# Bench vise with pipe jaws, turning on its base

**Who needs it and why**
- Repair shops, farms and home garages want one vise for flat work, pipe and light hammering, and want to swing long work clear of the wall.
- Volume: 4,000 a year.
- Factory cost: no more than 90 euros.

**Work it must hold**
- Jaws at least 110 mm wide, opening to at least 120 mm, with at least 85 mm of depth below their top edge.
- Standard steel pipe laid across the vise, from 1/4 inch to 2 inch nominal (13.7 to 60.3 mm outside).
- Clamping force of 15 kN at any opening, for no more than 60 N m at the handle. It must stay clamped when the handle is let go.
- Gripping faces must stand up to hard steel, and the owner must be able to renew them.
- A flat of at least 60 x 60 mm for light hammering.

**Turning and locking**
- Turns through a full circle and locks in steps of 5 degrees or finer.
- Locked by hand without tools, it holds 150 N m about the vertical axis.

**Fitting to the bench**
- Stands at the front edge of a bench, on four 1/2 inch or M14 bolts equally spaced on a 218 mm circle.
- Many benches have a back board. With the vise facing forward, nothing may reach more than 140 mm behind the centre of the bolt circle, at any opening.
- Mass no more than 27 kg, so that it ships as a 30 kg parcel.

**Conditions and misuse**
- Filings, damp and little care. Chips must be kept out of the clamping drive.
- A user who pulls too hard should get a warning the eye can see, not a broken vise.

---

**What the loads are**

Heights are from the bench, lengths from the swivel axis. I take greased friction as 0.12.

The work pushes on the jaws' top edge, far above any screw that leaves room for the throat. With the grip centred at 204 mm and the screw at 94 mm, the lever is 110 mm. At 15 kN the moving jaw must resist 1.65 kN m of tipping. This moment decides most of the vise.

**Decisions**

1. **A separate steel slide.** A slide cast in one with the jaw would need four long faces milled. It would also carry about 130 MPa of bending in iron of 207 MPa strength. I use cold-drawn S355 square tube, 50 mm with an 8 mm wall, which runs on its flats as drawn. Its weakest section, just behind the jaw, sees 15.7 kN x 110 mm / 13,200 mm³ = 131 MPa. The tube also encloses the screw, which keeps chips off the thread.

2. **How long the slide can be.** At 134 mm of opening the tail bears on the tunnel's roof about 60 mm behind the mouth's floor. Good practice asks for two slide depths, 100 mm. That needs 40 mm more body and puts the rear at 163 mm, past the back board. Even the full 140 mm allows only 17 mm more, which lifts the force at full opening from 12.4 to 13.3 kN. That is still short of 15 kN, so I don't spend the iron. The rear stands at 123 mm.

3. **Screw and thrust face.** A Tr 20 x 4 screw has a lead angle of 4 degrees, against a friction angle of 7, so the jaw stays put. At 60 N m, thread and thrust face together take 3.36 mm of torque arm: 60 N m / 3.36 mm = 17.9 kN. Slide friction takes its share: 17.86 / (1 + 2 x 0.12 x 110 / 194) = 15.7 kN nearly shut, and 12.4 kN with the 60 mm base. A needle thrust bearing would bring the screw's pull to about 34 kN. That would nearly double the load on the iron at the mouth for the same pull on the handle, and it costs more. But with it, 15 kN at full opening takes only 15 x 17.86 / 12.4 x 60 / 34 = 38 N m. So the bearing, sealed against filings and damp, must replace the plain washer, and a thinner handle must be worked out that carries 38 N m and folds before slide, jaw or body fails.

4. **The nut in tension.** A long ductile-iron nut reaches forward inside the slide. Its flange bears on the body's tail, so the screw's pull goes straight into the casting. Only the front 40 mm is threaded. A washer on the screw's tip meets the end of that thread and stops the jaw at 134 mm.

5. **Two guides, one broach.** The tunnel has two guides of about 80 mm with a cored chamber between them. One broach passes through both at 50.2 mm, so they lie in line and leave the slide 0.2 mm of play. The chamber saves cutting and holds grease.

6. **Grey iron for base and moving jaw.** Ductile iron would give more reserve, but these are heavy castings, so the cost aim decides for grey iron. The body is the exception. In grey iron its mouth would break at about 100 N m, or 30 kN of screw pull, in the last 10 mm of opening, just before the handle folds. So it is cast in ductile iron of 500 MPa strength and 320 MPa yield, and its mouth begins to yield only at 100 N m / 3.36 mm x 320 / 207 = 46 kN. The handle folds at 107 N m / 3.36 mm = 32 kN. With the bearing, a handle that just carries 38 N m folds at about 38 x 107 / 63 x 34 / 60 = 37 kN, still in time. Sand casting suits 4,000 a year. Body and jaw part on their middle plane, with 2 degrees of draft.

7. **Gripping faces.** Hardened 42CrMo4 inserts, 127 x 20 x 13 mm, stand on ledges, so blows don't reach their screws. Below them sit pipe jaws with a large and a small stepped V. These stay 7 mm apart when the inserts meet, and their Vs close on 11.2 mm.

8. **Toothed swivel locks.** A 100 N pull at 83 mm on a lock bar gives 8.3 N m. With the usual 0.2 for an ungreased thread, that is 8.3 N m / (0.2 x 12 mm) = about 3.5 kN in an M12 bolt. Two smooth clamps on greased iron would hold 0.12 x 7 kN x (77 + 79 mm) = about 130 N m, short of 150. So the base has 180 notches under its flange and each pad has seven teeth. At 150 N m their 45 degree flanks push apart with about 1.5 kN; the pads press with about 4.3 kN. A steel strap under the flange holds the body down, with 0.2 mm of play, when both locks are slack.

9. **The handle is the fuse.** A 13 mm rod of annealed C10C, taken at 260 MPa yield, begins to bend at about 63 N m and folds at about 107 N m. Harder wire must not be used. With the bearing, this rod would fold only at 107 x 34 / 60 = 61 kN of screw pull, too late to save the mouth.

**How each piece is made**

- Base: cast, turned on both sides, drilled; notches milled.
- Body: cast with cored tunnel and foot, milled, broached, drilled.
- Moving jaw: cast, milled, drilled.
- These three castings are powder coated against damp; fits, seats and the hammering flat are masked.
- Slide: sawn from tube; jaw end milled to 49.43 mm, tail forked.
- Inserts: milled from bar, hardened.
- Pipe jaws and lock pads: investment cast, so the teeth need no cutting; the pipe jaws are then hardened.
- Main nut: cast, turned, threaded, cross-drilled.
- Lead screw: head upset on bar, then turned, threaded and drilled.
- Retainer and strap: laser cut; the retainer is tapped.
- Handle and lock bars: cold headed, second end upset after fitting.
- Lock nuts: turned from bar.
- Handle buffers: moulded rubber.
- Bought: screws, carriage bolts, spring pins, washers, sealing cap.

**Order of assembly**

1. Push the nut into the body from the rear, ream and pin it. Screw on the fixed insert and pipe jaw.
2. Set the body on the base. From below, fit strap, pads and bolts; from above, the lock nuts with their bars.
3. Press the slide into the moving jaw, ream and pin it. Fit insert, pipe jaw and thrust washer.
4. Enter the slide in the tunnel. Pass the handle through the screw's head with its buffers and upset the second ball.
5. Wind the screw into the nut. Push the retainer up into the screw's groove and fix it from the front.
6. Shut the jaws. From the rear, fit the stop washer and its screw, then the sealing cap.

**Check against the brief**

- Jaw width 127 mm, opening 134 mm, depth 95 mm: met.
- Pipe 13.7 to 60.3 mm: met. The largest clears the slide by nearly 8 mm.
- **15 kN at 60 N m at any opening: missed.** It holds to about 55 mm of opening. The front guide alone gives 13.5 kN, and full opening 12.4 kN. Cure: decision 3.
- Stays clamped: met, by lead angle.
- Renewable faces: met, with screws. Wear on hard steel is to be tested.
- Hammering flat about 75 x 77 mm: met.
- Full circle in 2 degree steps: met. 150 N m: holds by calculation, to be tested.
- Four bolts on 218 mm: met, with 16 mm holes.
- Reach to the rear 123 mm: met.
- Mass 23.7 kg: met.
- Chips and damp: thread enclosed, nut capped and castings coated, but no seals, which the bearing can't do without; to be tested.
- Overload: by calculation the handle folds at 32 kN of screw pull, and the body's mouth begins to yield only at 46 kN; to be tested. A first sample with bearing and thinner handle must be proof-loaded at full opening until the handle folds, and again nearly shut, where the grey jaw is loaded most.
- Cost: not costed, so the 90 euros aren't shown; castings, bought parts and machining must be priced before release, with the bearing. Grey iron for base and moving jaw and the as-drawn tube serve it; the ductile body and the bearing add to it.

Other trade-offs: the mouth wears sooner if the vise is often used wide open. There I also expect slight local yielding at the root of the slide's fork. That stays open: the fork's depth and the wall around it must be worked out anew before release, for the 37 kN of decision 6 too, and then tested. Each lock bar must be slid across after half a turn, because it can't pass the body's side. Over the bench, the handle's 109 mm half length exceeds the 94 mm below the screw, so there it works in part turns.

**Open points**

The model below still has the plain washer and the 13 mm handle.

- Bearing and thinner handle: hold up release, because 15 kN depends on them. To be worked out are the bearing's seat and seal, and whether the grey jaw stands the 37 kN of screw pull at which the thinner handle folds.
- Slide's fork: its depth and the wall around it are to be worked out for the same 37 kN before release, then tested.
- Cost: to be priced before release, with the bearing, against the 90 euros.

design.py (build123d, millimetres) builds the pieces and their assembly, and ends with product, the parts list, where each made piece names the folder of its shop programs. Its other words: bodies: what moves as one, the first standing still; joins: how the copies of a body hold; joints: a tree, each at 0 in the pose drawn; after: joints that move first; holds_by: the pair that keeps a setting, or hand, or load; stops: copies that meet at the end of a range; couples: gears, screws, belts and cables; order: each copy with the way it comes from, and how far; show: about six seconds of the product at work; stands: false if it is held, hung or bolted down; mounted: what a wall, door or bench holds; set: formed after fitting; edge: stands at a table's edge; yearly: how many are made in a year; spec: the ratings, loads, sizes and flows of such a product; lead: screwed in along its way; tolerances: datums, sizes and fits that matter, by piece.

FILE: design.py
"""5-inch combination pipe and bench vise on a swivel base."""
from functools import cache
from math import cos, radians, sin, sqrt, tan

from build123d import *


# Main sizes. x runs along the slide from the swivel axis; z is the height above the bench.
JAW_W, JAW_TOP, GRIP_X = 127, 214, 83  # GRIP_X: the fixed gripping face
FULL_OPENING, AXIS_Z = 134, 94
OPENING, HANDLE_ANGLE, HANDLE_SHIFT, BASE_ANGLE = 77, 38, 4, 2

# Castings. Outlines are (x, z, corner radius) on the parting plane, with stock where they are milled.
DRAFT, STOCK, FLANK, HORN, EDGE_R, BLEND_R, ROOT_R = 2, 2.5, 40, 62, 4, 6, 3
BODY_OUTLINE = [(-66, 20, 0), (78.5, 20, 0), (76, 100, 200), (73, 175, 6), (85, 176, 0), (85, 213.5, 0), (46, 212.5, 34),
                (0, 127, 14), (-107, 125.5, 7), (-111, 93, 100), (-103, 55, 7), (-66, 55, 0)]
BODY_HORN = [(100, 180, 0), (100, 230, 0), (26, 230, 0), (42, 180, 8)]
BODY_GUSSET = [(100, 160, 0), (100, 230, 0), (2, 230, 0), (47, 160, 14)]
JAW_OUTLINE = [(18.5, 50, 7), (60, 53, 150), (96, 61, 10), (97, 124, 160), (59, 195, 60), (22, 213.5, 60), (-2, 213.5, 0),
               (-2, 176, 0), (19, 175, 6)]
JAW_HORN = [(-20, 180, 0), (37, 180, 8), (53, 230, 0), (-20, 230, 0)]
JAW_GUSSET = [(-20, 161, 0), (43, 161, 14), (72, 230, 0), (-20, 230, 0)]

# Body
FOOT_OUTLINE = [(0, 14, 0), (98, 14, 0), (76, 61, 16), (60, 70, 0), (0, 70, 0)]
FOOT_FLAT, SCOOP_R = 60, 10
CHIN_X, CHIN_ROOT, CHIN_W, CHIN_TOP, CHIN_R = 83.5, 75.5, 56, 70.5, 5
ANVIL_BACK, ANVIL_FRONT, ANVIL_W, ANVIL_Z, ANVIL_ROOT, ANVIL_SLOPE = -91.5, -15, 77, 135, 120, 7.5
PANEL_X, PANEL_Z, PANEL_L, PANEL_H, PANEL_DEEP = -21, 95.5, 102, 42, 2
TAIL_X, TAIL_W, TAIL_R = -114, 60, 11  # a boss, milled as the seat of the nut's flange
TUNNEL, TUNNEL_R, TUNNEL_PILOT = 50.2, 9.5, 49.2  # two guides, milled to the pilot and broached in line in one pass
TUNNEL_CORE, CORE_R = 46, 6  # as cast
CHAMBER, CHAMBER_BACK, CHAMBER_FRONT, CHAMBER_RAMP = 53.5, -30, 0, 6  # cored clear between the guides; it holds grease
KEYWAY_W, SWIVEL_PLAY, SWIVEL_LIFT = 40, 0.4, 0.2
RELIEF_X, RELIEF_Y, RELIEF_R, RELIEF_TOP = 88, 64, 15, 59  # cored in the foot

# Base
BASE_H, BASE_R, BASE_MID_R, BASE_TOP_R, BASE_CHAMFER = 44, 96, 93, 85, 1
LUG_H, LUG_TIP, LUG_TIP_W, LUG_ROOT, LUG_ROOT_W = 26, 124, 30, 80, 86
BOLT_CIRCLE_R, BENCH_HOLE = 109, 16  # for 1/2 inch or M14 bench bolts
BORE_R, FLANGE_Z, HOLLOW_R, RECESS_R, RECESS_Z = 74, 29, 87.5, 85, 22
TEETH, NOTCH_DEEP, NOTCH_END = 180, 1.4, 79.5  # 90 degree notches under the flange, which meet in sharp crests
STRAP_T, STRAP_W, STRAP_R, STRAP_PITCH = 6, 40, 83.5, 118  # reaches under the flange and holds the body down

# Jaw inserts and pipe jaws
INSERT_T, INSERT_H, INSERT_PITCH, INSERT_CHAMFER, LEDGE_BACK = 13, 20, 62, 1, 3.5
INSERT_CBORE, INSERT_FLOOR, M6_CLEAR, CBORE_R = 11, 6, 6.6, 0.5
SERRATIONS, SERRATION_PITCH, SERRATION_DEEP, SERRATION_ANGLE = 48, 3, 0.5, 120  # crossed grooves leave diamond points
SEAM_W, SEAM_DEEP = 6, 0.6
PIPE_W, PIPE_H, PIPE_T, PIPE_R, PIPE_Z = 26, 46, 16, 2, 151
PIPE_STEPS = [(23, 16), (19, 14.5), (16, 13), (13, 11.5), (10, 10), (0, 11.5), (-2.5, 13), (-5, 14.5), (-7, 16), (-9.5, 14.5),
              (-11.5, 13), (-16.5, 14.5), (-18.5, 16)]  # from the top: (height, thickness below it)
PIPE_CBORE, PIPE_FLOOR, M5_CLEAR = 10.5, 4, 5.5
SEAT_W, SEAT_H, SEAT_R, BODY_SEAT, JAW_SEAT = 26.5, 46.5, 2.2, 18.5, 20.5  # floors so far behind the gripping faces
BOSS_X, BOSS_W, BOSS_Z = 13.5, 38, 121  # gives the moving pipe jaw's seat its walls
M6_TAP, M5_TAP = (5, 6, 12, 14), (4.2, 5, 11, 15)  # drill, thread, thread depth, drill depth

# Moving jaw and slide, along x from the moving gripping face
SLIDE, SLIDE_R, TUBE_WALL = 50, 10, 8  # the wall carries the tail's load at full opening
TAIL_PLAY, SLIDE_CHAMFER, FORK_L, FORK_W = 1.5, 0.5, 16.5, 13  # shut, the forked tail passes the nut's ears and all but meets its pilot
SOCKET_X, SOCKET, SOCKET_R = 80, 49.4, 12  # the slide is pressed in and pinned
MOUTH_X, MOUTH_CHAMFER = 20, 1.5  # the socket's lead-in
SIZED_L, SOCKET_FIT = 64, 0.03  # the slide's milled end is gauged and paired with a socket, 0.01 to 0.05 tight all round
SLIDE_PIN_X, SLIDE_PIN_Z = 55, 54.5
THRUST_X, HEAD_BORE, SHANK_BORE = 90, 39, 20.5
POCKET_L, POCKET_W, POCKET_R, POCKET_Z = 10, 40, 4.5, 72  # the retainer's way up into the socket
GAP_L, GAP_W = 7, 32  # and through the slide's lower wall
KEEP_DROP, KEEP_SEAT, KEEP_SEAT_D = 26.5, 94, 12

# Lead screw, along z from its thrust face. Thread Tr 20 x 4, ISO 2904
THREAD_D, LEAD, ROOT_D, NUT_BORE, NUT_ROOT_D, THREAD_ROOT_W, FLANK_ANGLE = 20, 4, 15.5, 16, 20.5, 1.45, 15  # cut, not rolled
SHANK_L, THREAD_L, RELIEF_L, RELIEF_D, TIP_CHAMFER = 248, 176, 8, 15.4, 2.5
HEAD_D, HEAD_L, HEAD_CHAMFER, HANDLE_AT, HANDLE_HOLE = 38, 44, 3, 25, 13.5
LAND_D, LAND_L = 32, 1  # the thrust face
NECK_D, NECK_PLAY = 16, 0.8  # the retainer's groove, and its play on each side
WASHER_D, WASHER_BORE, WASHER_T = 37, 21, 3  # ISO 7089 M20
KEEP_T, KEEP_W, KEEP_TOP, KEEP_BOTTOM, KEEP_R, KEEP_PLAY = 6, 30, 8, 34, 2, 0.3
STOP_D, STOP_BORE, STOP_T = 21, 8.4, 4  # DIN 7349 M8 washer on the tip; it meets the end of the nut's thread
M8_TAP, TIP_SINK = (6.8, 8, 19, 23), 9  # its mouth is the centre hole

# Main nut, along z from the seat of its flange
NUT_D, NUT_ROOT_R, NUT_THREAD_L, NUT_CLEAR = 31, 2, 40, 23
PILOT_D, PILOT_L, EAR_W = 50, 2, 10
NUT_FLANGE, NUT_FLANGE_R, NUT_FLANGE_T, NUT_RIM_T, NUT_CROWN_D = 58, 11, 9, 3, 42
PLUG_D, PLUG_H, PLUG_T, PLUG_SEAT = 24.1, 6, 1, 24  # DIN 443 sealing cap, oversize for its seat
PIN_D, PIN_L, PIN_AT, PIN_SUNK, PIN_DRILL = 5, 24, 13, 2, 4.8  # ISO 8752; the slide has the same pin

# Handle
ROD_D, BALL_D, BALL_FLAT, HANDLE_L = 13, 18.5, 8.5, 201  # HANDLE_L: between the balls' centres
BUFFER_D, BUFFER_H, BUFFER_BORE = 20, 7, 12.4

# Swivel locks; the far one is like the near one
LOCK_Y, LOCK_Z, LOCK_D, LOCK_H, LOCK_SEAT_D, LOCK_HOLE = 67, 58, 20, 31.5, 22, 13
LOCK_PITCH, LOCK_TAP = 1.75, (10.2, 12, 21, 24)  # M12
BAR_D, BAR_L, BAR_HEAD_D, BAR_HEAD_H, BAR_HEAD_R, BAR_AT, BAR_HOLE = 8, 93, 10.5, 3, 1.5, 23.5, 8.3
PAD_T, PAD_W, PAD_IN, PAD_R, PAD_GAP, HEEL_L, HEEL_CHAMFER = 17, 39.5, 44, 81, 0.5, 13, 1.5
PAD_TEETH, TOOTH_STEP, TOOTH_R, TOOTH_IN, TOOTH_L = 7, 2, 0.4, 74.5, 4.5  # a tooth wedges in every second notch
BOLT_D, BOLT_L, BOLT_B, BOLT_HEAD, BOLT_K, BOLT_F, BOLT_SHANK = 12, 60, 30, 30, 6.5, 8, 10.86  # DIN 603 M12 x 60

JAW_X = GRIP_X + OPENING
INSERT_Z = JAW_TOP - INSERT_H / 2
SLIDE_L = GRIP_X + SOCKET_X - TAIL_X - PILOT_L - TAIL_PLAY
SIZED, SIZED_R = SOCKET + SOCKET_FIT, SOCKET_R + SOCKET_FIT / 2
SCREW_X = JAW_X + THRUST_X + WASHER_T
NECK_AT, NECK_L = SOCKET_X + NECK_PLAY - THRUST_X - WASHER_T, KEEP_T + 2 * NECK_PLAY
BALL_NECK = sqrt(BALL_D**2 - ROD_D**2) / 2
BUFFER_AT = HANDLE_L / 2 - BALL_NECK - BUFFER_H
NUT_START = SCREW_X - SHANK_L + FULL_OPENING - OPENING - TAIL_X  # the screw's tip is here at full opening
NUT_L = NUT_START + NUT_THREAD_L
NUT_PHASE = (OPENING - FULL_OPENING + LEAD * HANDLE_ANGLE / 360 + LEAD / 2) % LEAD
SPIGOT_Z = FLANGE_Z - SWIVEL_LIFT
SPIGOT_H = BASE_H - SPIGOT_Z
UP, DOWN = (Align.CENTER, Align.CENTER, Align.MIN), (Align.CENTER, Align.CENTER, Align.MAX)


def rounded(corners):
    """A polygon with its own radius at each corner."""
    with BuildSketch() as outline:
        Polygon(*[corner[:2] for corner in corners], align=None)
        for x, y, r in corners:
            if r:
                fillet(outline.vertices().sort_by_distance((x, y, 0))[0], r)
    return outline.sketch


def turned(points):
    """A solid of revolution about z, from (radius, z) points."""
    with BuildPart() as solid:
        with BuildSketch(Plane.XZ):
            Polygon(*points, align=None)
        revolve(axis=Axis.Z)
    return solid.part


def tapped(drill, thread, thread_deep, deep):
    """A blind tapped hole that runs up z from its mouth."""
    return turned([(0, 0), (thread / 2, 0), (thread / 2, thread_deep), (drill / 2, thread_deep), (drill / 2, deep), (0, deep + 0.3 * drill)])


def thread_turn(root_d, way):
    """One turn of the trapezoidal groove, which opens outward (way 1) or inward (way -1) from its root."""
    deep = (THREAD_D - ROOT_D) / 2 + 0.3
    root, mouth = THREAD_ROOT_W / 2, THREAD_ROOT_W / 2 + deep * tan(radians(FLANK_ANGLE))
    with BuildPart() as groove:
        with BuildLine() as path:
            Helix(LEAD, LEAD, root_d / 2)
        with BuildSketch(Plane.XZ):
            Polygon((root_d / 2, -root), (root_d / 2 + way * deep, -mouth), (root_d / 2 + way * deep, mouth), (root_d / 2, root), align=None)
        sweep(path=path.line, is_frenet=True)
    return groove.part


def cheek(outline, horn, gusset):
    """The near half of a jaw casting: a drafted slab, which a gusset widens to the horn behind the insert."""
    with BuildPart() as relief:
        with Locations((0, -FLANK, 0)):
            Box(400, FLANK, 600, align=(Align.CENTER, Align.MAX, Align.CENTER))
        with BuildSketch(Plane.XZ.offset(FLANK)):
            add(rounded(gusset))
        with BuildSketch(Plane.XZ.offset(HORN)):
            add(rounded(horn))
        loft(mode=Mode.SUBTRACT)
        root = relief.faces().sort_by(Axis.Y)[-1].inner_wires()[0].edges()
        fillet(root.filter_by_position(Axis.Z, 0, JAW_TOP).filter_by_position(Axis.X, 0, GRIP_X), BLEND_R)
    with BuildPart() as half:
        with BuildSketch(Plane.XZ):
            add(rounded(outline))
        extrude(amount=HORN + 2, taper=DRAFT)
        add(relief.part, mode=Mode.SUBTRACT)
        fillet(half.edges(Select.NEW), EDGE_R)
    return half.part


def jaw_seats(seat):
    """What is milled and tapped for an insert and a pipe jaw; the gripping face is x = 0, the iron lies toward +x."""
    with BuildPart() as cuts:
        with Locations((0, 0, JAW_TOP - INSERT_H)):
            Box(2 * INSERT_T, 2 * JAW_W, 2 * INSERT_H, align=UP)
        with Locations((0, 0, INSERT_Z)):
            Box(2 * LEDGE_BACK, 2 * JAW_W, 3 * INSERT_H)
            Box(2 * (LEDGE_BACK + SEAM_DEEP), SEAM_W, 3 * INSERT_H)
        with BuildSketch(Plane.YZ.offset(seat)):
            with Locations((0, PIPE_Z)):
                RectangleRounded(SEAT_W, SEAT_H, SEAT_R)
        extrude(amount=-seat)
        with Locations(Plane.YZ.offset(INSERT_T)):
            with Locations((-INSERT_PITCH / 2, INSERT_Z), (INSERT_PITCH / 2, INSERT_Z)):
                add(tapped(*M6_TAP))
        with Locations(Plane.YZ.offset(seat)):
            with Locations((0, PIPE_Z)):
                add(tapped(*M5_TAP))
    return cuts.part


@cache
def body_casting():
    """The outside of the body above its sole, with stock on anvil, ledge and tail."""
    lean = tan(radians(DRAFT))
    with BuildPart() as foot:
        with BuildSketch(Plane.XZ):
            add(rounded(FOOT_OUTLINE))
        revolve(axis=Axis.Z)
        with BuildSketch(Plane.YZ):  # the scoop that the lock nut stands in
            add(rounded([(0.5 - FLANK, FOOT_FLAT + (LOCK_Y - FLANK) * lean, SCOOP_R), (0.5 - FLANK, AXIS_Z, 0), (-2 * LOCK_Y, AXIS_Z, 0),
                         (-2 * LOCK_Y, FOOT_FLAT - LOCK_Y * lean, 0)]))
        extrude(amount=JAW_W, both=True, mode=Mode.SUBTRACT)
        split(bisect_by=Plane.XZ)
    with BuildPart() as anvil:
        with BuildSketch(Plane.XZ):
            Polygon((ANVIL_BACK, ANVIL_ROOT), (ANVIL_FRONT + ANVIL_SLOPE, ANVIL_ROOT), (ANVIL_FRONT, ANVIL_Z + STOCK),
                    (ANVIL_BACK, ANVIL_Z + STOCK), align=None)
        extrude(amount=ANVIL_W / 2, taper=DRAFT)
        fillet(anvil.faces().sort_by(Axis.Y)[0].edges().sort_by(Axis.Z)[1:3], ROOT_R)
    with BuildPart() as chin:  # carries the slide in front of the tunnel
        with BuildSketch(Plane.XZ):
            Polygon((LOCK_Y, BASE_H - 5), (CHIN_X + 1.5, BASE_H - 5), (CHIN_X, CHIN_TOP), (LOCK_Y, CHIN_TOP), align=None)
        extrude(amount=CHIN_W / 2, taper=DRAFT)
        fillet(chin.faces().sort_by(Axis.Y)[0].edges().sort_by(Axis.X)[-1], 2)
        with Locations((CHIN_ROOT, 0, BASE_H - 5)):  # its root lies just inside the front face
            Box(10, CHIN_W / 2 + CHIN_R + 1, CHIN_TOP - BASE_H + CHIN_R + 7, align=(Align.MAX, Align.MAX, Align.MIN))
        fillet(chin.edges(Select.NEW).filter_by_position(Axis.X, CHIN_ROOT, CHIN_ROOT).filter_by_position(Axis.Z, BASE_H, AXIS_Z), CHIN_R)
    with BuildPart() as tail:
        with BuildSketch(Plane.XZ):
            with Locations((TAIL_X - STOCK, AXIS_Z)):
                Rectangle(TAIL_W / 2, TAIL_W, align=(Align.MIN, Align.CENTER))
        extrude(amount=TAIL_W / 2, taper=DRAFT)
        fillet(tail.faces().sort_by(Axis.Y)[0].edges().filter_by(Axis.X), TAIL_R)
    with BuildPart() as casting:
        add(cheek(BODY_OUTLINE, BODY_HORN, BODY_GUSSET))
        add(foot.part)
        fillet(casting.edges(Select.NEW).filter_by(lambda edge: edge.center().Y < -1 and abs(edge.center().X) > FLANK), ROOT_R)
        add(anvil.part)
        fillet(casting.edges(Select.NEW).filter_by(lambda edge: edge.center().Y < -1), ROOT_R)
        add(chin.part)
        add(tail.part)
        split(bisect_by=Plane.XY.offset(BASE_H))
        with BuildSketch(Plane.XZ.offset(FLANK)):  # the sunk side panel
            with Locations((PANEL_X, PANEL_Z)):
                RectangleRounded(PANEL_L, PANEL_H, EDGE_R)
        extrude(amount=-PANEL_DEEP, taper=40, mode=Mode.SUBTRACT)
        mirror(about=Plane.XZ)
    return casting.part


def foot_relief(low):
    """The cored hollow under the tunnel, from the height low up."""
    with BuildPart() as hollow:
        with BuildSketch(Plane.XY.offset(RELIEF_TOP)):
            RectangleRounded(RELIEF_X, RELIEF_Y, RELIEF_R)
        extrude(amount=low - RELIEF_TOP, taper=-DRAFT)
        fillet(hollow.faces().sort_by(Axis.Z)[-1].edges(), BLEND_R)
    return hollow.part


def tunnel_chamber():
    """The cored room between the tunnel's guides. Its ramps lead the slide's tail into the rear one."""
    with BuildPart() as chamber:
        for x, size in ((CHAMBER_BACK - CHAMBER_RAMP, TUNNEL_CORE), (CHAMBER_BACK, CHAMBER), (CHAMBER_FRONT, CHAMBER), (CHAMBER_FRONT + CHAMBER_RAMP, TUNNEL_CORE)):
            half, ridge = size / 2, size / 2 * (1 + tan(radians(DRAFT)))
            with BuildSketch(Plane((x, 0, AXIS_Z), x_dir=(0, 1, 0), z_dir=(1, 0, 0))):
                add(rounded([(0, -ridge, 0), (half, -half, CORE_R), (half, half, CORE_R), (0, ridge, 0), (-half, half, CORE_R), (-half, -half, CORE_R)]))
        loft(ruled=True)
    return chamber.part


def make_body():
    with BuildPart() as body:
        add(body_casting())
        with BuildSketch(Plane.XY.offset(BASE_H)):  # spigot, with a keyway for the pads' heels
            Circle(BORE_R - SWIVEL_PLAY / 2)
            Rectangle(KEYWAY_W, 2 * BASE_R, mode=Mode.SUBTRACT)
        extrude(amount=-SPIGOT_H)
        add(foot_relief(0), mode=Mode.SUBTRACT)
        with Locations((-STRAP_PITCH / 2, 0, SPIGOT_Z), (STRAP_PITCH / 2, 0, SPIGOT_Z)):
            add(tapped(*M6_TAP), mode=Mode.SUBTRACT)
        with BuildSketch(Plane.YZ):
            with Locations((0, AXIS_Z)):
                RectangleRounded(TUNNEL, TUNNEL, TUNNEL_R)
        extrude(amount=JAW_W, both=True, mode=Mode.SUBTRACT)
        add(tunnel_chamber(), mode=Mode.SUBTRACT)
        with Locations(((ANVIL_BACK + ANVIL_FRONT) / 2, 0, ANVIL_Z)):
            Box(ANVIL_FRONT - ANVIL_BACK + ANVIL_SLOPE, JAW_W, 2 * STOCK, align=UP, mode=Mode.SUBTRACT)
        split(bisect_by=Plane.YZ.offset(TAIL_X))
        add(Location((GRIP_X, 0, 0), (0, 0, 180)) * jaw_seats(BODY_SEAT), mode=Mode.SUBTRACT)
        with Locations((0, -LOCK_Y, LOCK_Z), (0, LOCK_Y, LOCK_Z)):
            Cylinder(LOCK_SEAT_D / 2, LOCK_H, align=UP, mode=Mode.SUBTRACT)
            Cylinder(LOCK_HOLE / 2, LOCK_Z, align=DOWN, mode=Mode.SUBTRACT)
        with Locations((TAIL_X + PIN_AT, 0, AXIS_Z)):
            Cylinder(PIN_D / 2, JAW_W, rotation=(90, 0, 0), mode=Mode.SUBTRACT)
    return body.part


@cache
def jaw_casting():
    with BuildPart() as boss:
        with BuildSketch(Plane.XZ):
            add(rounded([(BOSS_X, BOSS_Z, ROOT_R), (2 * JAW_SEAT, BOSS_Z, 0), (2 * JAW_SEAT, INSERT_Z, 0), (BOSS_X, INSERT_Z, 0)]))
        extrude(amount=BOSS_W / 2, taper=DRAFT)
        fillet(boss.faces().sort_by(Axis.Y)[0].edges(), 2)
    with BuildPart() as casting:
        add(cheek(JAW_OUTLINE, JAW_HORN, JAW_GUSSET))
        add(boss.part)
        mirror(about=Plane.XZ)
    return casting.part


def make_moving_jaw():
    with BuildPart() as jaw:
        add(jaw_casting())
        add(jaw_seats(JAW_SEAT), mode=Mode.SUBTRACT)
        with BuildSketch(Plane.YZ.offset(MOUTH_X)) as socket:
            with Locations((0, AXIS_Z)):
                RectangleRounded(SOCKET, SOCKET, SOCKET_R)
        extrude(amount=SOCKET_X - MOUTH_X, mode=Mode.SUBTRACT)
        extrude(socket.sketch, amount=-MOUTH_CHAMFER, taper=-45, mode=Mode.SUBTRACT)
        with Locations(Plane((THRUST_X, 0, AXIS_Z), z_dir=(1, 0, 0))):
            Cylinder(HEAD_BORE / 2, HEAD_L, align=UP, mode=Mode.SUBTRACT)
            Cylinder(SHANK_BORE / 2, THRUST_X, align=DOWN, mode=Mode.SUBTRACT)
        with BuildSketch(Plane.XY.offset(POCKET_Z)):
            with Locations((SOCKET_X - POCKET_L / 2, 0)):
                RectangleRounded(POCKET_L, POCKET_W, POCKET_R)
        extrude(amount=-POCKET_Z, mode=Mode.SUBTRACT)
        with Locations(Plane((KEEP_SEAT, 0, AXIS_Z - KEEP_DROP), z_dir=(1, 0, 0))):
            Cylinder(KEEP_SEAT_D / 2, 5, align=UP, mode=Mode.SUBTRACT)
            Cylinder(M6_CLEAR / 2, KEEP_SEAT - SOCKET_X + 2, align=DOWN, mode=Mode.SUBTRACT)
        with Locations((SLIDE_PIN_X, 0, AXIS_Z)):
            Cylinder(PIN_D / 2, AXIS_Z, align=DOWN, mode=Mode.SUBTRACT)
    return jaw.part


@cache
def base_casting():
    """The outside of the base, solid, with stock above and below."""
    with BuildPart() as lug:
        with BuildSketch(Plane.XY.offset(-STOCK)):
            add(rounded([(LUG_ROOT, -LUG_ROOT_W / 2, 0), (LUG_TIP, -LUG_TIP_W / 2, 3.5), (LUG_TIP, LUG_TIP_W / 2, 3.5), (LUG_ROOT, LUG_ROOT_W / 2, 0)]))
        extrude(amount=LUG_H + STOCK, taper=DRAFT)
        fillet(lug.faces().sort_by(Axis.Z)[-1].edges(), 2)
    with BuildPart() as casting:
        with BuildSketch(Plane.XZ):
            add(rounded([(0, -STOCK, 0), (BASE_R, -STOCK, 0), (BASE_MID_R + 1, LUG_H, 60), (BASE_TOP_R - 1, BASE_H + STOCK, 0), (0, BASE_H + STOCK, 0)]))
        revolve(axis=Axis.Z)
        with PolarLocations(0, 4, start_angle=45):
            add(lug.part)
        fillet(casting.edges(Select.NEW).filter_by_position(Axis.Z, 0, BASE_H), ROOT_R)
    return casting.part

def make_base():
    with BuildPart() as notch:
        add(Location((NOTCH_END, 0, FLANGE_Z)) * turned([(0, 0), (NOTCH_DEEP, 0), (0, NOTCH_DEEP)]))
        with BuildSketch(Plane.YZ.offset(NOTCH_END)):
            Polygon((-NOTCH_DEEP, FLANGE_Z), (NOTCH_DEEP, FLANGE_Z), (0, FLANGE_Z + NOTCH_DEEP), align=None)
        extrude(amount=BORE_R - NOTCH_END - 1)
    with BuildPart() as base:
        add(base_casting())
        split(bisect_by=Plane.XY)
        split(bisect_by=Plane.XY.offset(BASE_H), keep=Keep.BOTTOM)
        add(turned([(0, 0), (HOLLOW_R, 0), (RECESS_R, RECESS_Z), (RECESS_R, FLANGE_Z), (BORE_R, FLANGE_Z), (BORE_R, BASE_H),
                    (0, BASE_H)]), mode=Mode.SUBTRACT)
        add(turned([(BASE_TOP_R - BASE_CHAMFER, BASE_H), (BASE_R, BASE_H), (BASE_R, BASE_H - (BASE_R - BASE_TOP_R + BASE_CHAMFER) / 2)]), mode=Mode.SUBTRACT)
        with PolarLocations(BOLT_CIRCLE_R, 4, start_angle=45):
            Hole(BENCH_HOLE / 2)
        with PolarLocations(0, TEETH):
            add(notch.part, mode=Mode.SUBTRACT)
    return base.part


def make_strap():
    with BuildPart() as strap:
        with BuildSketch() as plan:
            Circle(STRAP_R)
            Rectangle(2 * BASE_R, STRAP_W, mode=Mode.INTERSECT)
            with GridLocations(STRAP_PITCH, 0, 2, 1):
                Circle(M6_CLEAR / 2, mode=Mode.SUBTRACT)
        extrude(amount=-STRAP_T)
    return strap.part


def make_slide():
    """Along x, from its end in the jaw. Cold-drawn square tube, which runs on its flats as drawn."""
    with BuildPart() as slide:
        with BuildSketch(Plane.YZ):
            RectangleRounded(SLIDE, SLIDE, SLIDE_R)
            RectangleRounded(SLIDE - 2 * TUBE_WALL, SLIDE - 2 * TUBE_WALL, SLIDE_R - TUBE_WALL, mode=Mode.SUBTRACT)
        extrude(amount=-SLIDE_L)
        with BuildSketch(Plane.YZ):
            Rectangle(2 * SLIDE, 2 * SLIDE)
            RectangleRounded(SIZED, SIZED, SIZED_R, mode=Mode.SUBTRACT)
        extrude(amount=-SIZED_L, mode=Mode.SUBTRACT)
        ends = slide.faces().sort_by(Axis.X)
        chamfer(ends[0].outer_wire().edges() + ends[-1].outer_wire().edges(), SLIDE_CHAMFER)
        Box(2 * GAP_L, GAP_W, SLIDE, align=DOWN, mode=Mode.SUBTRACT)
        with BuildSketch(Plane.XZ):
            with Locations((-SLIDE_L, 0)):
                SlotOverall(2 * FORK_L, FORK_W)
        extrude(amount=SLIDE, both=True, mode=Mode.SUBTRACT)
        with Locations((SLIDE_PIN_X - SOCKET_X, 0, 0)):
            Cylinder(PIN_D / 2, SLIDE, align=DOWN, mode=Mode.SUBTRACT)
    return slide.part


def make_insert():
    """Its back on z = 0, the serrated face up."""
    with BuildPart() as groove:
        with BuildSketch(Plane.XZ):
            half = 2 * SERRATION_DEEP * tan(radians(SERRATION_ANGLE / 2))
            Polygon((0, -SERRATION_DEEP), (half, SERRATION_DEEP), (-half, SERRATION_DEEP), align=None)
        extrude(amount=INSERT_H, both=True)
    with BuildPart() as insert:
        Box(JAW_W, INSERT_H, INSERT_T, align=UP)
        chamfer(insert.edges().filter_by(Axis.X).group_by(Axis.Z)[0].sort_by(Axis.Y)[0], INSERT_CHAMFER)  # clears the ledge's corner
        with Locations((-INSERT_PITCH / 2, 0, INSERT_T), (INSERT_PITCH / 2, 0, INSERT_T)):
            CounterBoreHole(M6_CLEAR / 2, INSERT_CBORE / 2, INSERT_T - INSERT_FLOOR)
        fillet(insert.edges().filter_by_position(Axis.Z, INSERT_FLOOR, INSERT_FLOOR).filter_by(GeomType.CIRCLE).group_by(SortBy.RADIUS)[-1], CBORE_R)
        for angle in (45, -45):
            with Locations((0, 0, INSERT_T)):
                with GridLocations(SERRATION_PITCH, 0, SERRATIONS, 1):
                    add(groove.part, rotation=(0, 0, angle), mode=Mode.SUBTRACT)
    return insert.part


def make_pipe_jaw():
    """Its back on z = 0; y is up. A large and a small stepped V."""
    ends = [y for y, _ in PIPE_STEPS[1:]] + [-PIPE_H / 2]
    steps = [point for (y, t), end in zip(PIPE_STEPS, ends) for point in ((y, t), (end, t))]
    with BuildPart() as jaw:
        with BuildSketch(Plane.YZ):
            Polygon((-PIPE_H / 2, 0), (PIPE_H / 2, 0), *steps, align=None)
        extrude(amount=PIPE_W / 2, both=True)
        fillet(jaw.edges().filter_by(Axis.Z).filter_by(lambda edge: abs(edge.center().Y) > PIPE_H / 2 - 1), PIPE_R)
        with Locations((0, 0, PIPE_T)):
            CounterBoreHole(M5_CLEAR / 2, PIPE_CBORE / 2, PIPE_T - PIPE_FLOOR)
        fillet(jaw.edges().filter_by_position(Axis.Z, PIPE_FLOOR, PIPE_FLOOR).filter_by(GeomType.CIRCLE).sort_by(SortBy.RADIUS)[-1], CBORE_R)
    return jaw.part


def make_lead_screw():
    tip, relief = -SHANK_L, THREAD_L - SHANK_L
    with BuildPart() as screw:
        add(turned([(0, tip), (THREAD_D / 2 - TIP_CHAMFER, tip), (THREAD_D / 2, tip + TIP_CHAMFER), (THREAD_D / 2, relief), (RELIEF_D / 2, relief),
                    (RELIEF_D / 2, relief + RELIEF_L), (THREAD_D / 2, relief + RELIEF_L), (THREAD_D / 2, NECK_AT - NECK_L), (NECK_D / 2, NECK_AT - NECK_L),
                    (NECK_D / 2, NECK_AT), (THREAD_D / 2, NECK_AT), (THREAD_D / 2, 0), (LAND_D / 2, 0), (LAND_D / 2, LAND_L), (HEAD_D / 2, LAND_L),
                    (HEAD_D / 2, HEAD_L - HEAD_CHAMFER), (HEAD_D / 2 - HEAD_CHAMFER, HEAD_L), (0, HEAD_L)]))
        with Locations((0, 0, tip)):
            add(tapped(*M8_TAP), mode=Mode.SUBTRACT)
            Cone(TIP_SINK / 2, 0, TIP_SINK / 2 / tan(radians(30)), align=UP, mode=Mode.SUBTRACT)
        with Locations((0, 0, HANDLE_AT)):
            Cylinder(HANDLE_HOLE / 2, 2 * HEAD_D, rotation=(90, 0, 0), mode=Mode.SUBTRACT)
        with Locations(*[(0, 0, tip + k * LEAD) for k in range(-1, THREAD_L // LEAD + 1)]):
            add(thread_turn(ROOT_D, 1), mode=Mode.SUBTRACT)
    return screw.part


def make_main_nut():
    back = -NUT_FLANGE_T
    with BuildPart() as ears:  # they take the pins
        with BuildSketch(Plane.YZ):
            SlotCenterToCenter(2 * PIN_AT, EAR_W, rotation=90)
        extrude(amount=PILOT_D, both=True)
        Cylinder(PILOT_D / 2, NUT_L, rotation=(0, 0, 90), align=UP, mode=Mode.INTERSECT)
    with BuildPart() as nut:
        with BuildSketch():
            RectangleRounded(NUT_FLANGE, NUT_FLANGE, NUT_FLANGE_R)
        extrude(amount=-NUT_RIM_T)
        with Locations((0, 0, back)):
            Cone(NUT_CROWN_D / 2, NUT_FLANGE / 2 - 1, NUT_FLANGE_T - NUT_RIM_T, align=UP)
        with BuildSketch(Plane.YZ):  # pilot and barrel
            add(rounded([(0, 0, 0), (PILOT_D / 2, 0, 0), (PILOT_D / 2, PILOT_L, 0), (NUT_D / 2, PILOT_L, NUT_ROOT_R), (NUT_D / 2, NUT_L, 0), (0, NUT_L, 0)]))
        revolve(axis=Axis.Z)
        add(ears.part)
        add(turned([(0, back), (PLUG_SEAT / 2, back), (PLUG_SEAT / 2, back + PLUG_H), (NUT_CLEAR / 2, back + PLUG_H), (NUT_CLEAR / 2, NUT_START),
                    (NUT_BORE / 2, NUT_START), (NUT_BORE / 2, NUT_L - TIP_CHAMFER), (NUT_BORE / 2 + TIP_CHAMFER, NUT_L), (0, NUT_L)]), mode=Mode.SUBTRACT)
        with Locations((0, 0, PIN_AT)):
            Cylinder(PIN_D / 2, NUT_FLANGE, rotation=(0, 90, 0), mode=Mode.SUBTRACT)
        with Locations(*[(0, 0, NUT_START + NUT_PHASE + k * LEAD) for k in range(-2, NUT_THREAD_L // LEAD + 1)]):
            add(thread_turn(NUT_ROOT_D, -1), mode=Mode.SUBTRACT)
    return nut.part


def make_retainer():
    """A horseshoe plate; its origin lies on the screw's axis."""
    with BuildPart() as plate:
        with BuildSketch() as outline:
            with Locations((0, (KEEP_TOP - KEEP_BOTTOM) / 2)):
                RectangleRounded(KEEP_W, KEEP_BOTTOM + KEEP_TOP, KEEP_R)
            with Locations((0, KEEP_TOP)):
                SlotCenterToCenter(2 * KEEP_TOP, NECK_D + 2 * KEEP_PLAY, rotation=90, mode=Mode.SUBTRACT)
            fillet(outline.vertices().group_by(Axis.Y)[-1].sort_by(Axis.X)[1:3], KEEP_R)  # lead-in
            with Locations((0, -KEEP_DROP)):
                Circle(M6_TAP[1] / 2, mode=Mode.SUBTRACT)
        extrude(amount=KEEP_T)
    return plate.part


def make_handle():
    with BuildPart() as handle:
        with Locations((0, 0, -HANDLE_L / 2), (0, 0, HANDLE_L / 2)):
            Sphere(BALL_D / 2)
        Cylinder(ROD_D / 2, HANDLE_L)
        Box(2 * BALL_D, 2 * BALL_D, HANDLE_L + 2 * BALL_FLAT, mode=Mode.INTERSECT)
    return handle.part


def make_buffer():
    with BuildPart() as buffer:
        Cylinder(BUFFER_D / 2, BUFFER_H, align=UP)
        fillet(buffer.edges().filter_by(GeomType.CIRCLE), 0.8)
        Hole(BUFFER_BORE / 2)
    return buffer.part


def make_lock_nut():
    with BuildPart() as nut:
        Cylinder(LOCK_D / 2, LOCK_H, align=UP)
        chamfer(nut.edges().sort_by(Axis.Z)[-1], 1)
        add(tapped(*LOCK_TAP), mode=Mode.SUBTRACT)
        with Locations((0, 0, BAR_AT)):
            Cylinder(BAR_HOLE / 2, 2 * LOCK_D, rotation=(0, 90, 0), mode=Mode.SUBTRACT)
    return nut.part


def make_lock_bar():
    with BuildPart() as bar:
        with Locations((0, 0, BAR_L / 2)):
            Cylinder(BAR_HEAD_D / 2, BAR_HEAD_H, align=UP)
        fillet(bar.edges().sort_by(Axis.Z)[-1], BAR_HEAD_R)
        mirror(about=Plane.XY)
        Cylinder(BAR_D / 2, BAR_L)
    return bar.part


def make_lock_pad():
    """Its origin lies on the swivel axis, at the flange's underside; the pad lies toward +x."""
    half = NOTCH_DEEP + PAD_GAP
    with BuildPart() as tooth:
        with BuildSketch(Plane.YZ.offset(TOOTH_IN)):
            add(rounded([(-half, -PAD_GAP, 0), (half, -PAD_GAP, 0), (0, NOTCH_DEEP, TOOTH_R)]))
        extrude(amount=TOOTH_L)
    with BuildPart() as pad:
        with BuildSketch(Plane.XY.offset(-PAD_GAP)) as plan:
            with Locations((PAD_IN, 0)):
                Rectangle(PAD_R, PAD_W, align=(Align.MIN, Align.CENTER))
            Circle(PAD_R, mode=Mode.INTERSECT)
            fillet(plan.vertices().group_by(Axis.X)[-1], 2)
            with Locations((LOCK_Y, 0)):
                Rectangle(LOCK_HOLE, LOCK_HOLE, mode=Mode.SUBTRACT)
        extrude(amount=-PAD_T)
        with Locations((PAD_IN + HEEL_L / 2, 0, -PAD_GAP)):  # the heel bears on the body, in its keyway
            Box(HEEL_L, PAD_W, BASE_H - FLANGE_Z + PAD_GAP, align=UP)
        fillet(pad.edges().filter_by(Axis.Y).sort_by_distance((PAD_IN + HEEL_L, 0, -PAD_GAP))[0], 2)
        chamfer(pad.faces().sort_by(Axis.Z)[-1].edges(), HEEL_CHAMFER)
        with Locations(*[Rot(0, 0, (k - PAD_TEETH // 2) * TOOTH_STEP * 360 / TEETH) for k in range(PAD_TEETH)]):
            add(tooth.part)
    return pad.part


def make_lock_bolt():
    dome = (BOLT_HEAD**2 / 4 + BOLT_K**2) / (2 * BOLT_K)
    with BuildPart() as bolt:
        with Locations((0, 0, BOLT_K - dome)):
            Sphere(dome)
        split(bisect_by=Plane.XY)
        Box(BOLT_D, BOLT_D, BOLT_F, align=DOWN)
        Cylinder(BOLT_SHANK / 2, BOLT_L - BOLT_B, align=DOWN)
        with Locations((0, 0, BOLT_B - BOLT_L)):
            Cylinder(BOLT_D / 2, BOLT_B, align=DOWN)
        chamfer(bolt.edges().sort_by(Axis.Z)[0], 1)
    return bolt.part


def make_cap_screw(d, length):
    """ISO 4762, M6 or M8."""
    head, key, socket = {6: (10, 5, 3.3), 8: (13, 6, 4.4)}[d]
    with BuildPart() as screw:
        add(turned([(0, -length), (d / 2 - 0.6, -length), (d / 2, 0.6 - length), (d / 2, 0), (head / 2, 0), (head / 2, 0.9 * d), (0.45 * head, d), (0, d)]))
        with BuildSketch(Plane.XY.offset(d)):
            RegularPolygon(key / 2, 6, major_radius=False)
        extrude(amount=-socket, mode=Mode.SUBTRACT)
    return screw.part


def make_pan_screw():
    """ISO 7045 M5 x 12."""
    with BuildPart() as screw:
        add(turned([(0, -12), (1.9, -12), (2.5, -11.4), (2.5, 0), (4.75, 0), (4.75, 3.7), (0, 3.7)]))
        fillet(screw.edges().sort_by(Axis.Z)[-1], 2)
        with BuildSketch(Plane.XY.offset(3.7)):
            Rectangle(5, 1)
            Rectangle(1, 5)
        extrude(amount=-2.2, mode=Mode.SUBTRACT)
    return screw.part


def make_spring_pin(d, length):
    """ISO 8752, as driven in."""
    wall = d / 5
    with BuildPart() as pin:
        Cylinder(d / 2, length, align=DOWN)
        chamfer(pin.edges().filter_by(GeomType.CIRCLE), wall, wall / 2)
        Hole(d / 2 - wall)
        with Locations((0, -d / 2, 0)):
            Box(0.6 * wall, d, length, align=DOWN, mode=Mode.SUBTRACT)
    return pin.part


def make_washer(bore, outside, thick):
    return turned([(bore / 2, 0), (outside / 2, 0), (outside / 2, thick), (bore / 2, thick)])


def make_sealing_cap():
    r = PLUG_D / 2
    return turned([(r - PLUG_T, 0), (r, 0), (r, PLUG_H - PLUG_T), (r - PLUG_T, PLUG_H), (0, PLUG_H), (0, PLUG_H - PLUG_T), (r - PLUG_T - 0.4, PLUG_H - PLUG_T),
                   (r - PLUG_T, PLUG_H - PLUG_T - 0.4)])


def forward(x, y, z):
    """A place whose z points along the slide toward the handle, and whose y is up."""
    return Location(Plane((x, y, z), x_dir=(0, 1, 0), z_dir=(1, 0, 0)))


def backward(x, y, z):
    return Location(Plane((x, y, z), x_dir=(0, -1, 0), z_dir=(-1, 0, 0)))


if __name__ == "__main__":
    insert, pipe_jaw, cap_screw, pan_screw, buffer = make_insert(), make_pipe_jaw(), make_cap_screw(6, 16), make_pan_screw(), make_buffer()
    lock_nut, lock_bar, lock_pad, lock_bolt, pin = make_lock_nut(), make_lock_bar(), make_lock_pad(), make_lock_bolt(), make_spring_pin(PIN_D, PIN_L)
    inserts = [forward(GRIP_X - INSERT_T, 0, INSERT_Z), backward(JAW_X + INSERT_T, 0, INSERT_Z)]
    pipe_jaws = [forward(GRIP_X - BODY_SEAT, 0, PIPE_Z), backward(JAW_X + JAW_SEAT, 0, PIPE_Z)]
    screw_at = forward(SCREW_X, 0, AXIS_Z) * Rot(0, 0, -HANDLE_ANGLE)
    handle_at = screw_at * Location((0, HANDLE_SHIFT, HANDLE_AT), (-90, 0, 0))
    sides = [Rot(0, 0, 0), Rot(0, 0, 180)]
    assembly = Compound(children=[
        Rot(0, 0, BASE_ANGLE) * make_base(),  # Base-1
        Location() * make_body(),  # Body-1
        Location((0, 0, SPIGOT_Z)) * make_strap(),  # Swivel strap-1
        *[Location((side * STRAP_PITCH / 2, 0, SPIGOT_Z - STRAP_T), (180, 0, 0)) * cap_screw for side in (-1, 1)],  # Strap screw
        Location((JAW_X, 0, 0)) * make_moving_jaw(),  # Moving jaw-1
        Location((JAW_X + SOCKET_X, 0, AXIS_Z)) * make_slide(),  # Slide-1
        Location((JAW_X + SLIDE_PIN_X, 0, SLIDE_PIN_Z), (180, 0, 90)) * pin,  # Slide pin-1
        *[place * insert for place in inserts],  # Jaw insert
        *[place * Pos(side * INSERT_PITCH / 2, 0, INSERT_FLOOR) * cap_screw for place in inserts for side in (-1, 1)],  # Insert screw
        *[place * pipe_jaw for place in pipe_jaws],  # Pipe jaw
        *[place * Pos(0, 0, PIPE_FLOOR) * pan_screw for place in pipe_jaws],  # Pipe jaw screw
        forward(TAIL_X, 0, AXIS_Z) * make_main_nut(),  # Main nut-1
        forward(TAIL_X - NUT_FLANGE_T, 0, AXIS_Z) * make_sealing_cap(),  # Sealing cap-1
        *[Location((TAIL_X + PIN_AT, side * (FLANK - PIN_SUNK), AXIS_Z), (-90 * side, 0, 90)) * pin for side in (-1, 1)],  # Nut pin
        screw_at * make_lead_screw(),  # Lead screw-1
        backward(SCREW_X - SHANK_L, 0, AXIS_Z) * make_washer(STOP_BORE, STOP_D, STOP_T),  # Stop washer-1
        backward(SCREW_X - SHANK_L - STOP_T, 0, AXIS_Z) * make_cap_screw(8, 20),  # Stop screw-1
        forward(JAW_X + THRUST_X, 0, AXIS_Z) * make_washer(WASHER_BORE, WASHER_D, WASHER_T),  # Thrust washer-1
        forward(JAW_X + SOCKET_X - KEEP_T, 0, AXIS_Z) * make_retainer(),  # Retainer-1
        forward(JAW_X + KEEP_SEAT, 0, AXIS_Z - KEEP_DROP) * make_cap_screw(6, 20),  # Retainer screw-1
        handle_at * make_handle(),  # Handle-1
        *[handle_at * Rot(flip, 0, 0) * Pos(0, 0, BUFFER_AT) * buffer for flip in (0, 180)],  # Buffer
        *[side * Location((0, 0, FLANGE_Z), (0, 0, -90)) * lock_pad for side in sides],  # Lock pad
        *[side * Location((0, -LOCK_Y, FLANGE_Z - PAD_GAP - PAD_T), (180, 0, 0)) * lock_bolt for side in sides],  # Lock bolt
        *[side * Pos(0, -LOCK_Y, LOCK_Z) * lock_nut for side in sides],  # Lock nut
        *[side * Location((0, -LOCK_Y, LOCK_Z + BAR_AT), (0, 90, 0)) * lock_bar for side in sides],  # Lock bar
    ])

PAINT = "#b4b6ba paint"  # powder coat; anvil, seats and fits are masked and stay bare
BRIGHT = "chrome"
HANDLE_WAY = [0, sin(radians(HANDLE_ANGLE)), cos(radians(HANDLE_ANGLE))]
HANDLE_TRAVEL = BUFFER_AT - HEAD_D / 2
BAR_TRAVEL = (BAR_L - LOCK_D) / 2
DEGREES_PER_MM = 360 / LEAD
SHUT, OPEN = -OPENING * DEGREES_PER_MM, (FULL_OPENING - OPENING) * DEGREES_PER_MM
LOCKS, LOCK_SWING = {1: -LOCK_Y, 2: LOCK_Y}, 360  # two half turns, with the bar slid across between them, let the teeth go
FLATS = [(1, 0), (-1, 0), (0, 1), (0, -1)]
GUIDES = [(TAIL_X + CHAMBER_BACK) / 2, (CHAMBER_FRONT + GRIP_X) / 2]
SPRING_PIN = {"bought": "slotted spring pin ISO 8752 5 x 24, heavy duty, 17.54 kN", "material": "spring steel", "finish": "blackened steel", "grams": 2.2}


def bars(way):
    return {"bar 1": -way * BAR_TRAVEL, "bar 2": way * BAR_TRAVEL}


def locks(angle):
    return {"lock 1": angle, "lock 2": angle}


product = {
    "name": "5-inch combination pipe and bench vise with swivel base",
    "yearly": 4000,

    "pieces": {
        "Base": {"folder": "base", "material": "cast iron", "finish": PAINT},
        "Body": {"folder": "body", "material": "ductile iron", "finish": PAINT},  # yield 320 MPa, so that the handle folds before the mouth gives
        "Moving jaw": {"folder": "moving_jaw", "material": "cast iron", "finish": PAINT},
        "Slide": {"folder": "slide", "material": "structural steel S355", "finish": "#6b625d steel"},
        "Jaw insert": {"folder": "jaw_insert", "material": "alloy steel 42CrMo4", "finish": "#8a847a steel"},
        "Pipe jaw": {"folder": "pipe_jaw", "material": "alloy steel 42CrMo4", "finish": "blackened steel"},
        "Main nut": {"folder": "main_nut", "material": "ductile iron", "finish": "cast iron"},
        "Lead screw": {"folder": "lead_screw", "material": "steel C45", "finish": "zinc steel"},
        "Retainer": {"folder": "retainer", "material": "mild steel S235", "finish": "blackened steel"},
        "Swivel strap": {"folder": "strap", "material": "mild steel S235", "finish": "blackened steel"},
        "Handle": {"folder": "handle", "material": "cold-heading steel C10C", "finish": BRIGHT, "set": True},  # soft, so that it bends under overload
        "Buffer": {"folder": "buffer", "material": "rubber NBR", "finish": "black rubber"},
        "Lock pad": {"folder": "lock_pad", "material": "cast steel", "finish": "blackened steel"},
        "Lock nut": {"folder": "lock_nut", "material": "free-cutting steel 11SMnPb30", "finish": "chrome",
                     "threads": [{"male": False, "d": BOLT_D, "pitch": LOCK_PITCH, "from": [0, 0, 0], "to": [0, 0, LOCK_TAP[2]]}]},
        "Lock bar": {"folder": "lock_bar", "material": "steel C45", "finish": BRIGHT, "set": True},  # cold drawn, yield 565 MPa
        "Lock bolt": {"bought": "carriage bolt M12 x 60, DIN 603, class 4.6, zinc plated", "material": "zinc steel", "finish": "zinc steel", "grams": 66,
                      "threads": [{"male": True, "d": BOLT_D, "pitch": LOCK_PITCH, "from": [0, 0, -BOLT_L], "to": [0, 0, BOLT_B - BOLT_L]}]},
        "Insert screw": {"bought": "ISO4762 M6x16", "finish": "blackened steel"},
        "Strap screw": {"bought": "ISO4762 M6x16", "finish": "blackened steel"},
        "Stop screw": {"bought": "ISO4762 M8x20", "finish": "blackened steel"},
        "Stop washer": {"bought": "thick washer DIN 7349 M8, 8.4 x 21 x 4", "material": "zinc steel", "finish": "zinc steel", "grams": 9},
        "Retainer screw": {"bought": "ISO4762 M6x20", "finish": "blackened steel"},
        "Pipe jaw screw": {"bought": "ISO7045 M5x12", "finish": "blackened steel"},
        "Thrust washer": {"bought": "hardened washer ISO 7089 M20, 300 HV", "material": "hardened steel", "finish": "blackened steel", "grams": 17},
        "Nut pin": SPRING_PIN,
        "Slide pin": SPRING_PIN,
        "Sealing cap": {"bought": "sealing cap DIN 443, 24 mm", "material": "zinc steel", "finish": "zinc steel", "grams": 6},
    },
    "bodies": {
        "base": ["Base-1"],
        "body": ["Body-1", "Main nut-1", "Sealing cap-1", "Nut pin-1", "Nut pin-2", "Jaw insert-1", "Insert screw-1", "Insert screw-2",
                 "Pipe jaw-1", "Pipe jaw screw-1", "Swivel strap-1", "Strap screw-1", "Strap screw-2"],
        "jaw": ["Moving jaw-1", "Slide-1", "Slide pin-1", "Jaw insert-2", "Insert screw-3", "Insert screw-4", "Pipe jaw-2", "Pipe jaw screw-2",
                "Thrust washer-1", "Retainer-1", "Retainer screw-1"],
        "screw": ["Lead screw-1", "Stop washer-1", "Stop screw-1"],
        "handle": ["Handle-1", "Buffer-1", "Buffer-2"],
        **{f"pad {n}": [f"Lock pad-{n}", f"Lock bolt-{n}"] for n in LOCKS},
        **{f"lock {n}": [f"Lock nut-{n}"] for n in LOCKS},
        **{f"bar {n}": [f"Lock bar-{n}"] for n in LOCKS},
    },
    "joins": [["Slide-1", "Moving jaw-1", "press"], *[["Slide pin-1", piece, "press"] for piece in ("Moving jaw-1", "Slide-1")],
              *[[f"Nut pin-{n}", piece, "press"] for n in (1, 2) for piece in ("Body-1", "Main nut-1")], ["Sealing cap-1", "Main nut-1", "press"],
              *[[f"Lock pad-{n}", f"Lock bolt-{n}", "rests"] for n in LOCKS],  # each pad lies on its bolt's head, and sinks with it
              *[[f"Buffer-{n}", "Handle-1", "press"] for n in (1, 2)]],  # the buffers grip by their stretch
    "joints": [
        {"name": "swivel", "type": "hinge", "on": "base", "moves": "body", "at": [0, 0, BASE_H], "axis": [0, 0, 1], "after": locks(LOCK_SWING),
         "holds_by": ["Lock pad-1", "Base-1"]},  # both pads hold, by their teeth, at every 2 degrees
        {"name": "jaw", "type": "slide", "on": "body", "moves": "jaw", "at": [GRIP_X, 0, AXIS_Z], "axis": [1, 0, 0],
         "range": [-OPENING, FULL_OPENING - OPENING]},
        {"name": "screw", "type": "hinge", "on": "jaw", "moves": "screw", "at": [SCREW_X, 0, AXIS_Z], "axis": [1, 0, 0], "range": [SHUT, OPEN]},
        {"name": "handle", "type": "slide", "on": "screw", "moves": "handle", "at": [SCREW_X + HANDLE_AT, 0, AXIS_Z], "axis": HANDLE_WAY,
         "range": [-HANDLE_TRAVEL - HANDLE_SHIFT, HANDLE_TRAVEL - HANDLE_SHIFT], "holds_by": "posed"},
        # A lock nut turns on, and comes off, if its bar is slid across after each half turn
        *[joint for n, y in LOCKS.items() for joint in (
            {"name": f"lock {n}", "type": "hinge", "on": "body", "moves": f"lock {n}", "at": [0, y, LOCK_Z], "axis": [0, 0, 1],
             "range": [0, LOCK_SWING], "after": {f"bar {n}": bars(1)[f"bar {n}"]}},
            {"name": f"bar {n}", "type": "slide", "on": f"lock {n}", "moves": f"bar {n}", "at": [0, y, LOCK_Z + BAR_AT], "axis": [1, 0, 0],
             "range": [-BAR_TRAVEL, BAR_TRAVEL]},
            {"name": f"pad {n}", "type": "slide", "on": "body", "moves": f"pad {n}", "at": [0, y, FLANGE_Z], "axis": [0, 0, 1],
             "range": [-LOCK_PITCH * LOCK_SWING / 360, 0]})],
    ],
    "couples": [{"follows": "jaw", "drive": "screw", "ratio": LEAD / 360, "between": ["Main nut-1", "Lead screw-1"]},
                *[{"follows": f"pad {n}", "drive": f"lock {n}", "ratio": -LOCK_PITCH / 360, "between": [f"Lock bolt-{n}", f"Lock nut-{n}"]} for n in LOCKS]],
    "stops": [{"joint": "jaw", "at": -OPENING, "between": ["Jaw insert-2", "Jaw insert-1"]},
              {"joint": "jaw", "at": FULL_OPENING - OPENING, "between": ["Stop washer-1", "Main nut-1"]}],
    "order": [  # thread, washer, slide and swivel faces are greased, and the small screws get thread lock
        {"put": ["Body-1"]},
        {"put": ["Main nut-1"], "from": [-1, 0, 0], "travel": 230},
        {"put": ["Nut pin-1"], "from": [0, -1, 0], "travel": 30},
        {"put": ["Nut pin-2"], "from": [0, 1, 0], "travel": 30},
        {"put": ["Jaw insert-1", "Pipe jaw-1"], "from": [1, 0, 0], "travel": 30},
        {"put": ["Insert screw-1", "Insert screw-2", "Pipe jaw screw-1"], "from": [1, 0, 0], "travel": 30},
        {"put": ["Base-1"], "from": [0, 0, -1], "travel": 20},
        {"put": ["Swivel strap-1"], "from": [0, 0, -1], "travel": 35},
        {"put": ["Strap screw-1", "Strap screw-2"], "from": [0, 0, -1], "travel": 40},
        {"put": ["Lock pad-1", "Lock pad-2"], "from": [0, 0, -1], "travel": 50},
        {"put": ["Lock bolt-1", "Lock bolt-2"], "from": [0, 0, -1], "travel": 80},
        *[step for n in LOCKS for step in (
            {"group": f"lock nut {n}", "steps": [{"put": [f"Lock nut-{n}"]}, {"put": [f"Lock bar-{n}"], "from": [3 - 2 * n, 0, 0], "travel": 70}]},
            {"put": [f"@lock nut {n}"], "from": [0, 0, 1], "travel": 20})],  # screwed on by half turns
        {"group": "slide and jaw", "steps": [
            {"put": ["Moving jaw-1"]},
            {"put": ["Slide-1"], "from": [-1, 0, 0], "travel": 85},
            {"put": ["Slide pin-1"], "from": [0, 0, -1], "travel": 35},
            {"put": ["Jaw insert-2", "Pipe jaw-2"], "from": [-1, 0, 0], "travel": 30},
            {"put": ["Insert screw-3", "Insert screw-4", "Pipe jaw screw-2"], "from": [-1, 0, 0], "travel": 30},
            {"put": ["Thrust washer-1"], "from": [1, 0, 0], "travel": 30}]},
        {"put": ["@slide and jaw"], "from": [1, 0, 0], "travel": 130},
        {"group": "handle", "steps": [{"put": ["Handle-1"]}, {"put": ["Buffer-1"], "from": [-v for v in HANDLE_WAY], "travel": 230}]},
        {"group": "screw and handle", "steps": [
            {"put": ["Lead screw-1"]},
            {"put": ["Buffer-2"], "from": [1, 0, 0], "travel": 40},  # pushed on once the rod is through, before its end is upset
            {"put": ["@handle"], "from": HANDLE_WAY, "travel": 240}]},
        {"put": ["@screw and handle"], "from": [1, 0, 0], "travel": 260, "lead": LEAD, "at": [SCREW_X, 0, AXIS_Z]},
        {"put": ["Retainer-1"], "from": [0, 0, -1], "travel": 55},
        {"put": ["Retainer screw-1"], "from": [1, 0, 0], "travel": 25},
        {"put": ["Stop washer-1"], "from": [-1, 0, 0], "travel": 135},
        {"put": ["Stop screw-1"], "from": [-1, 0, 0], "travel": 150},
        {"put": ["Sealing cap-1"], "from": [-1, 0, 0], "travel": 10},
    ],
    "show": [{"move": {"screw": -1440}, "seconds": 1.5, "steady": True}, {"move": {"screw": SHUT}, "seconds": 1.5},
             *[{"move": move, "seconds": 0.3} for move in (bars(1), locks(180), bars(-1), locks(LOCK_SWING))],
             {"move": {"swivel": -44}, "seconds": 1},
             *[{"move": move, "seconds": 0.3} for move in (locks(180), bars(1), locks(0))]],
    "stands": False, "mounted": ["Base-1"], "edge": [1, 0, 105],
    # 60 N m clamps thin work with 15.7 kN; the slide's friction brings that down to 12.4 kN at full opening
    "spec": {"work": [{"drive": "screw", "by": "arm", "out": "jaw", "travel": FULL_OPENING, "newtons": 15600}],
             "loads": [{"joint": "screw", "newton_metres": 60}],
             "grams": 23700, "mates": [["Base-1", f"PCD {2 * BOLT_CIRCLE_R}"]]},
    "tolerances": {  # the broached guides and the drawn tube leave 0.1 to 0.3 of play; the pins' holes are reamed through both pieces
        "Body": {"datums": [[GUIDES[1], 0, AXIS_Z - TUNNEL / 2], [GUIDES[1], TUNNEL / 2, AXIS_Z], [GRIP_X - INSERT_T, 0, INSERT_Z]],  # the tunnel's floor and wall, the insert's seat
                 "features": [{"at": [x, y * TUNNEL / 2, AXIS_Z + z * TUNNEL / 2], "place": 0.02} for x in GUIDES for y, z in FLATS]},
        "Slide": {"features": [{"at": [x, y * size / 2, z * size / 2], "place": band}
                               for x, size, band in ((-SLIDE_L / 2, SLIDE, 0.03), (-SIZED_L / 2, SIZED, 0.015)) for y, z in FLATS]},
        "Moving jaw": {"features": [{"at": [SOCKET_X - SIZED_L / 2, y * SOCKET / 2, AXIS_Z + z * SOCKET / 2], "place": 0.015} for y, z in FLATS]},
        "together": [["Body", "Main nut"], ["Moving jaw", "Slide"]]},
}
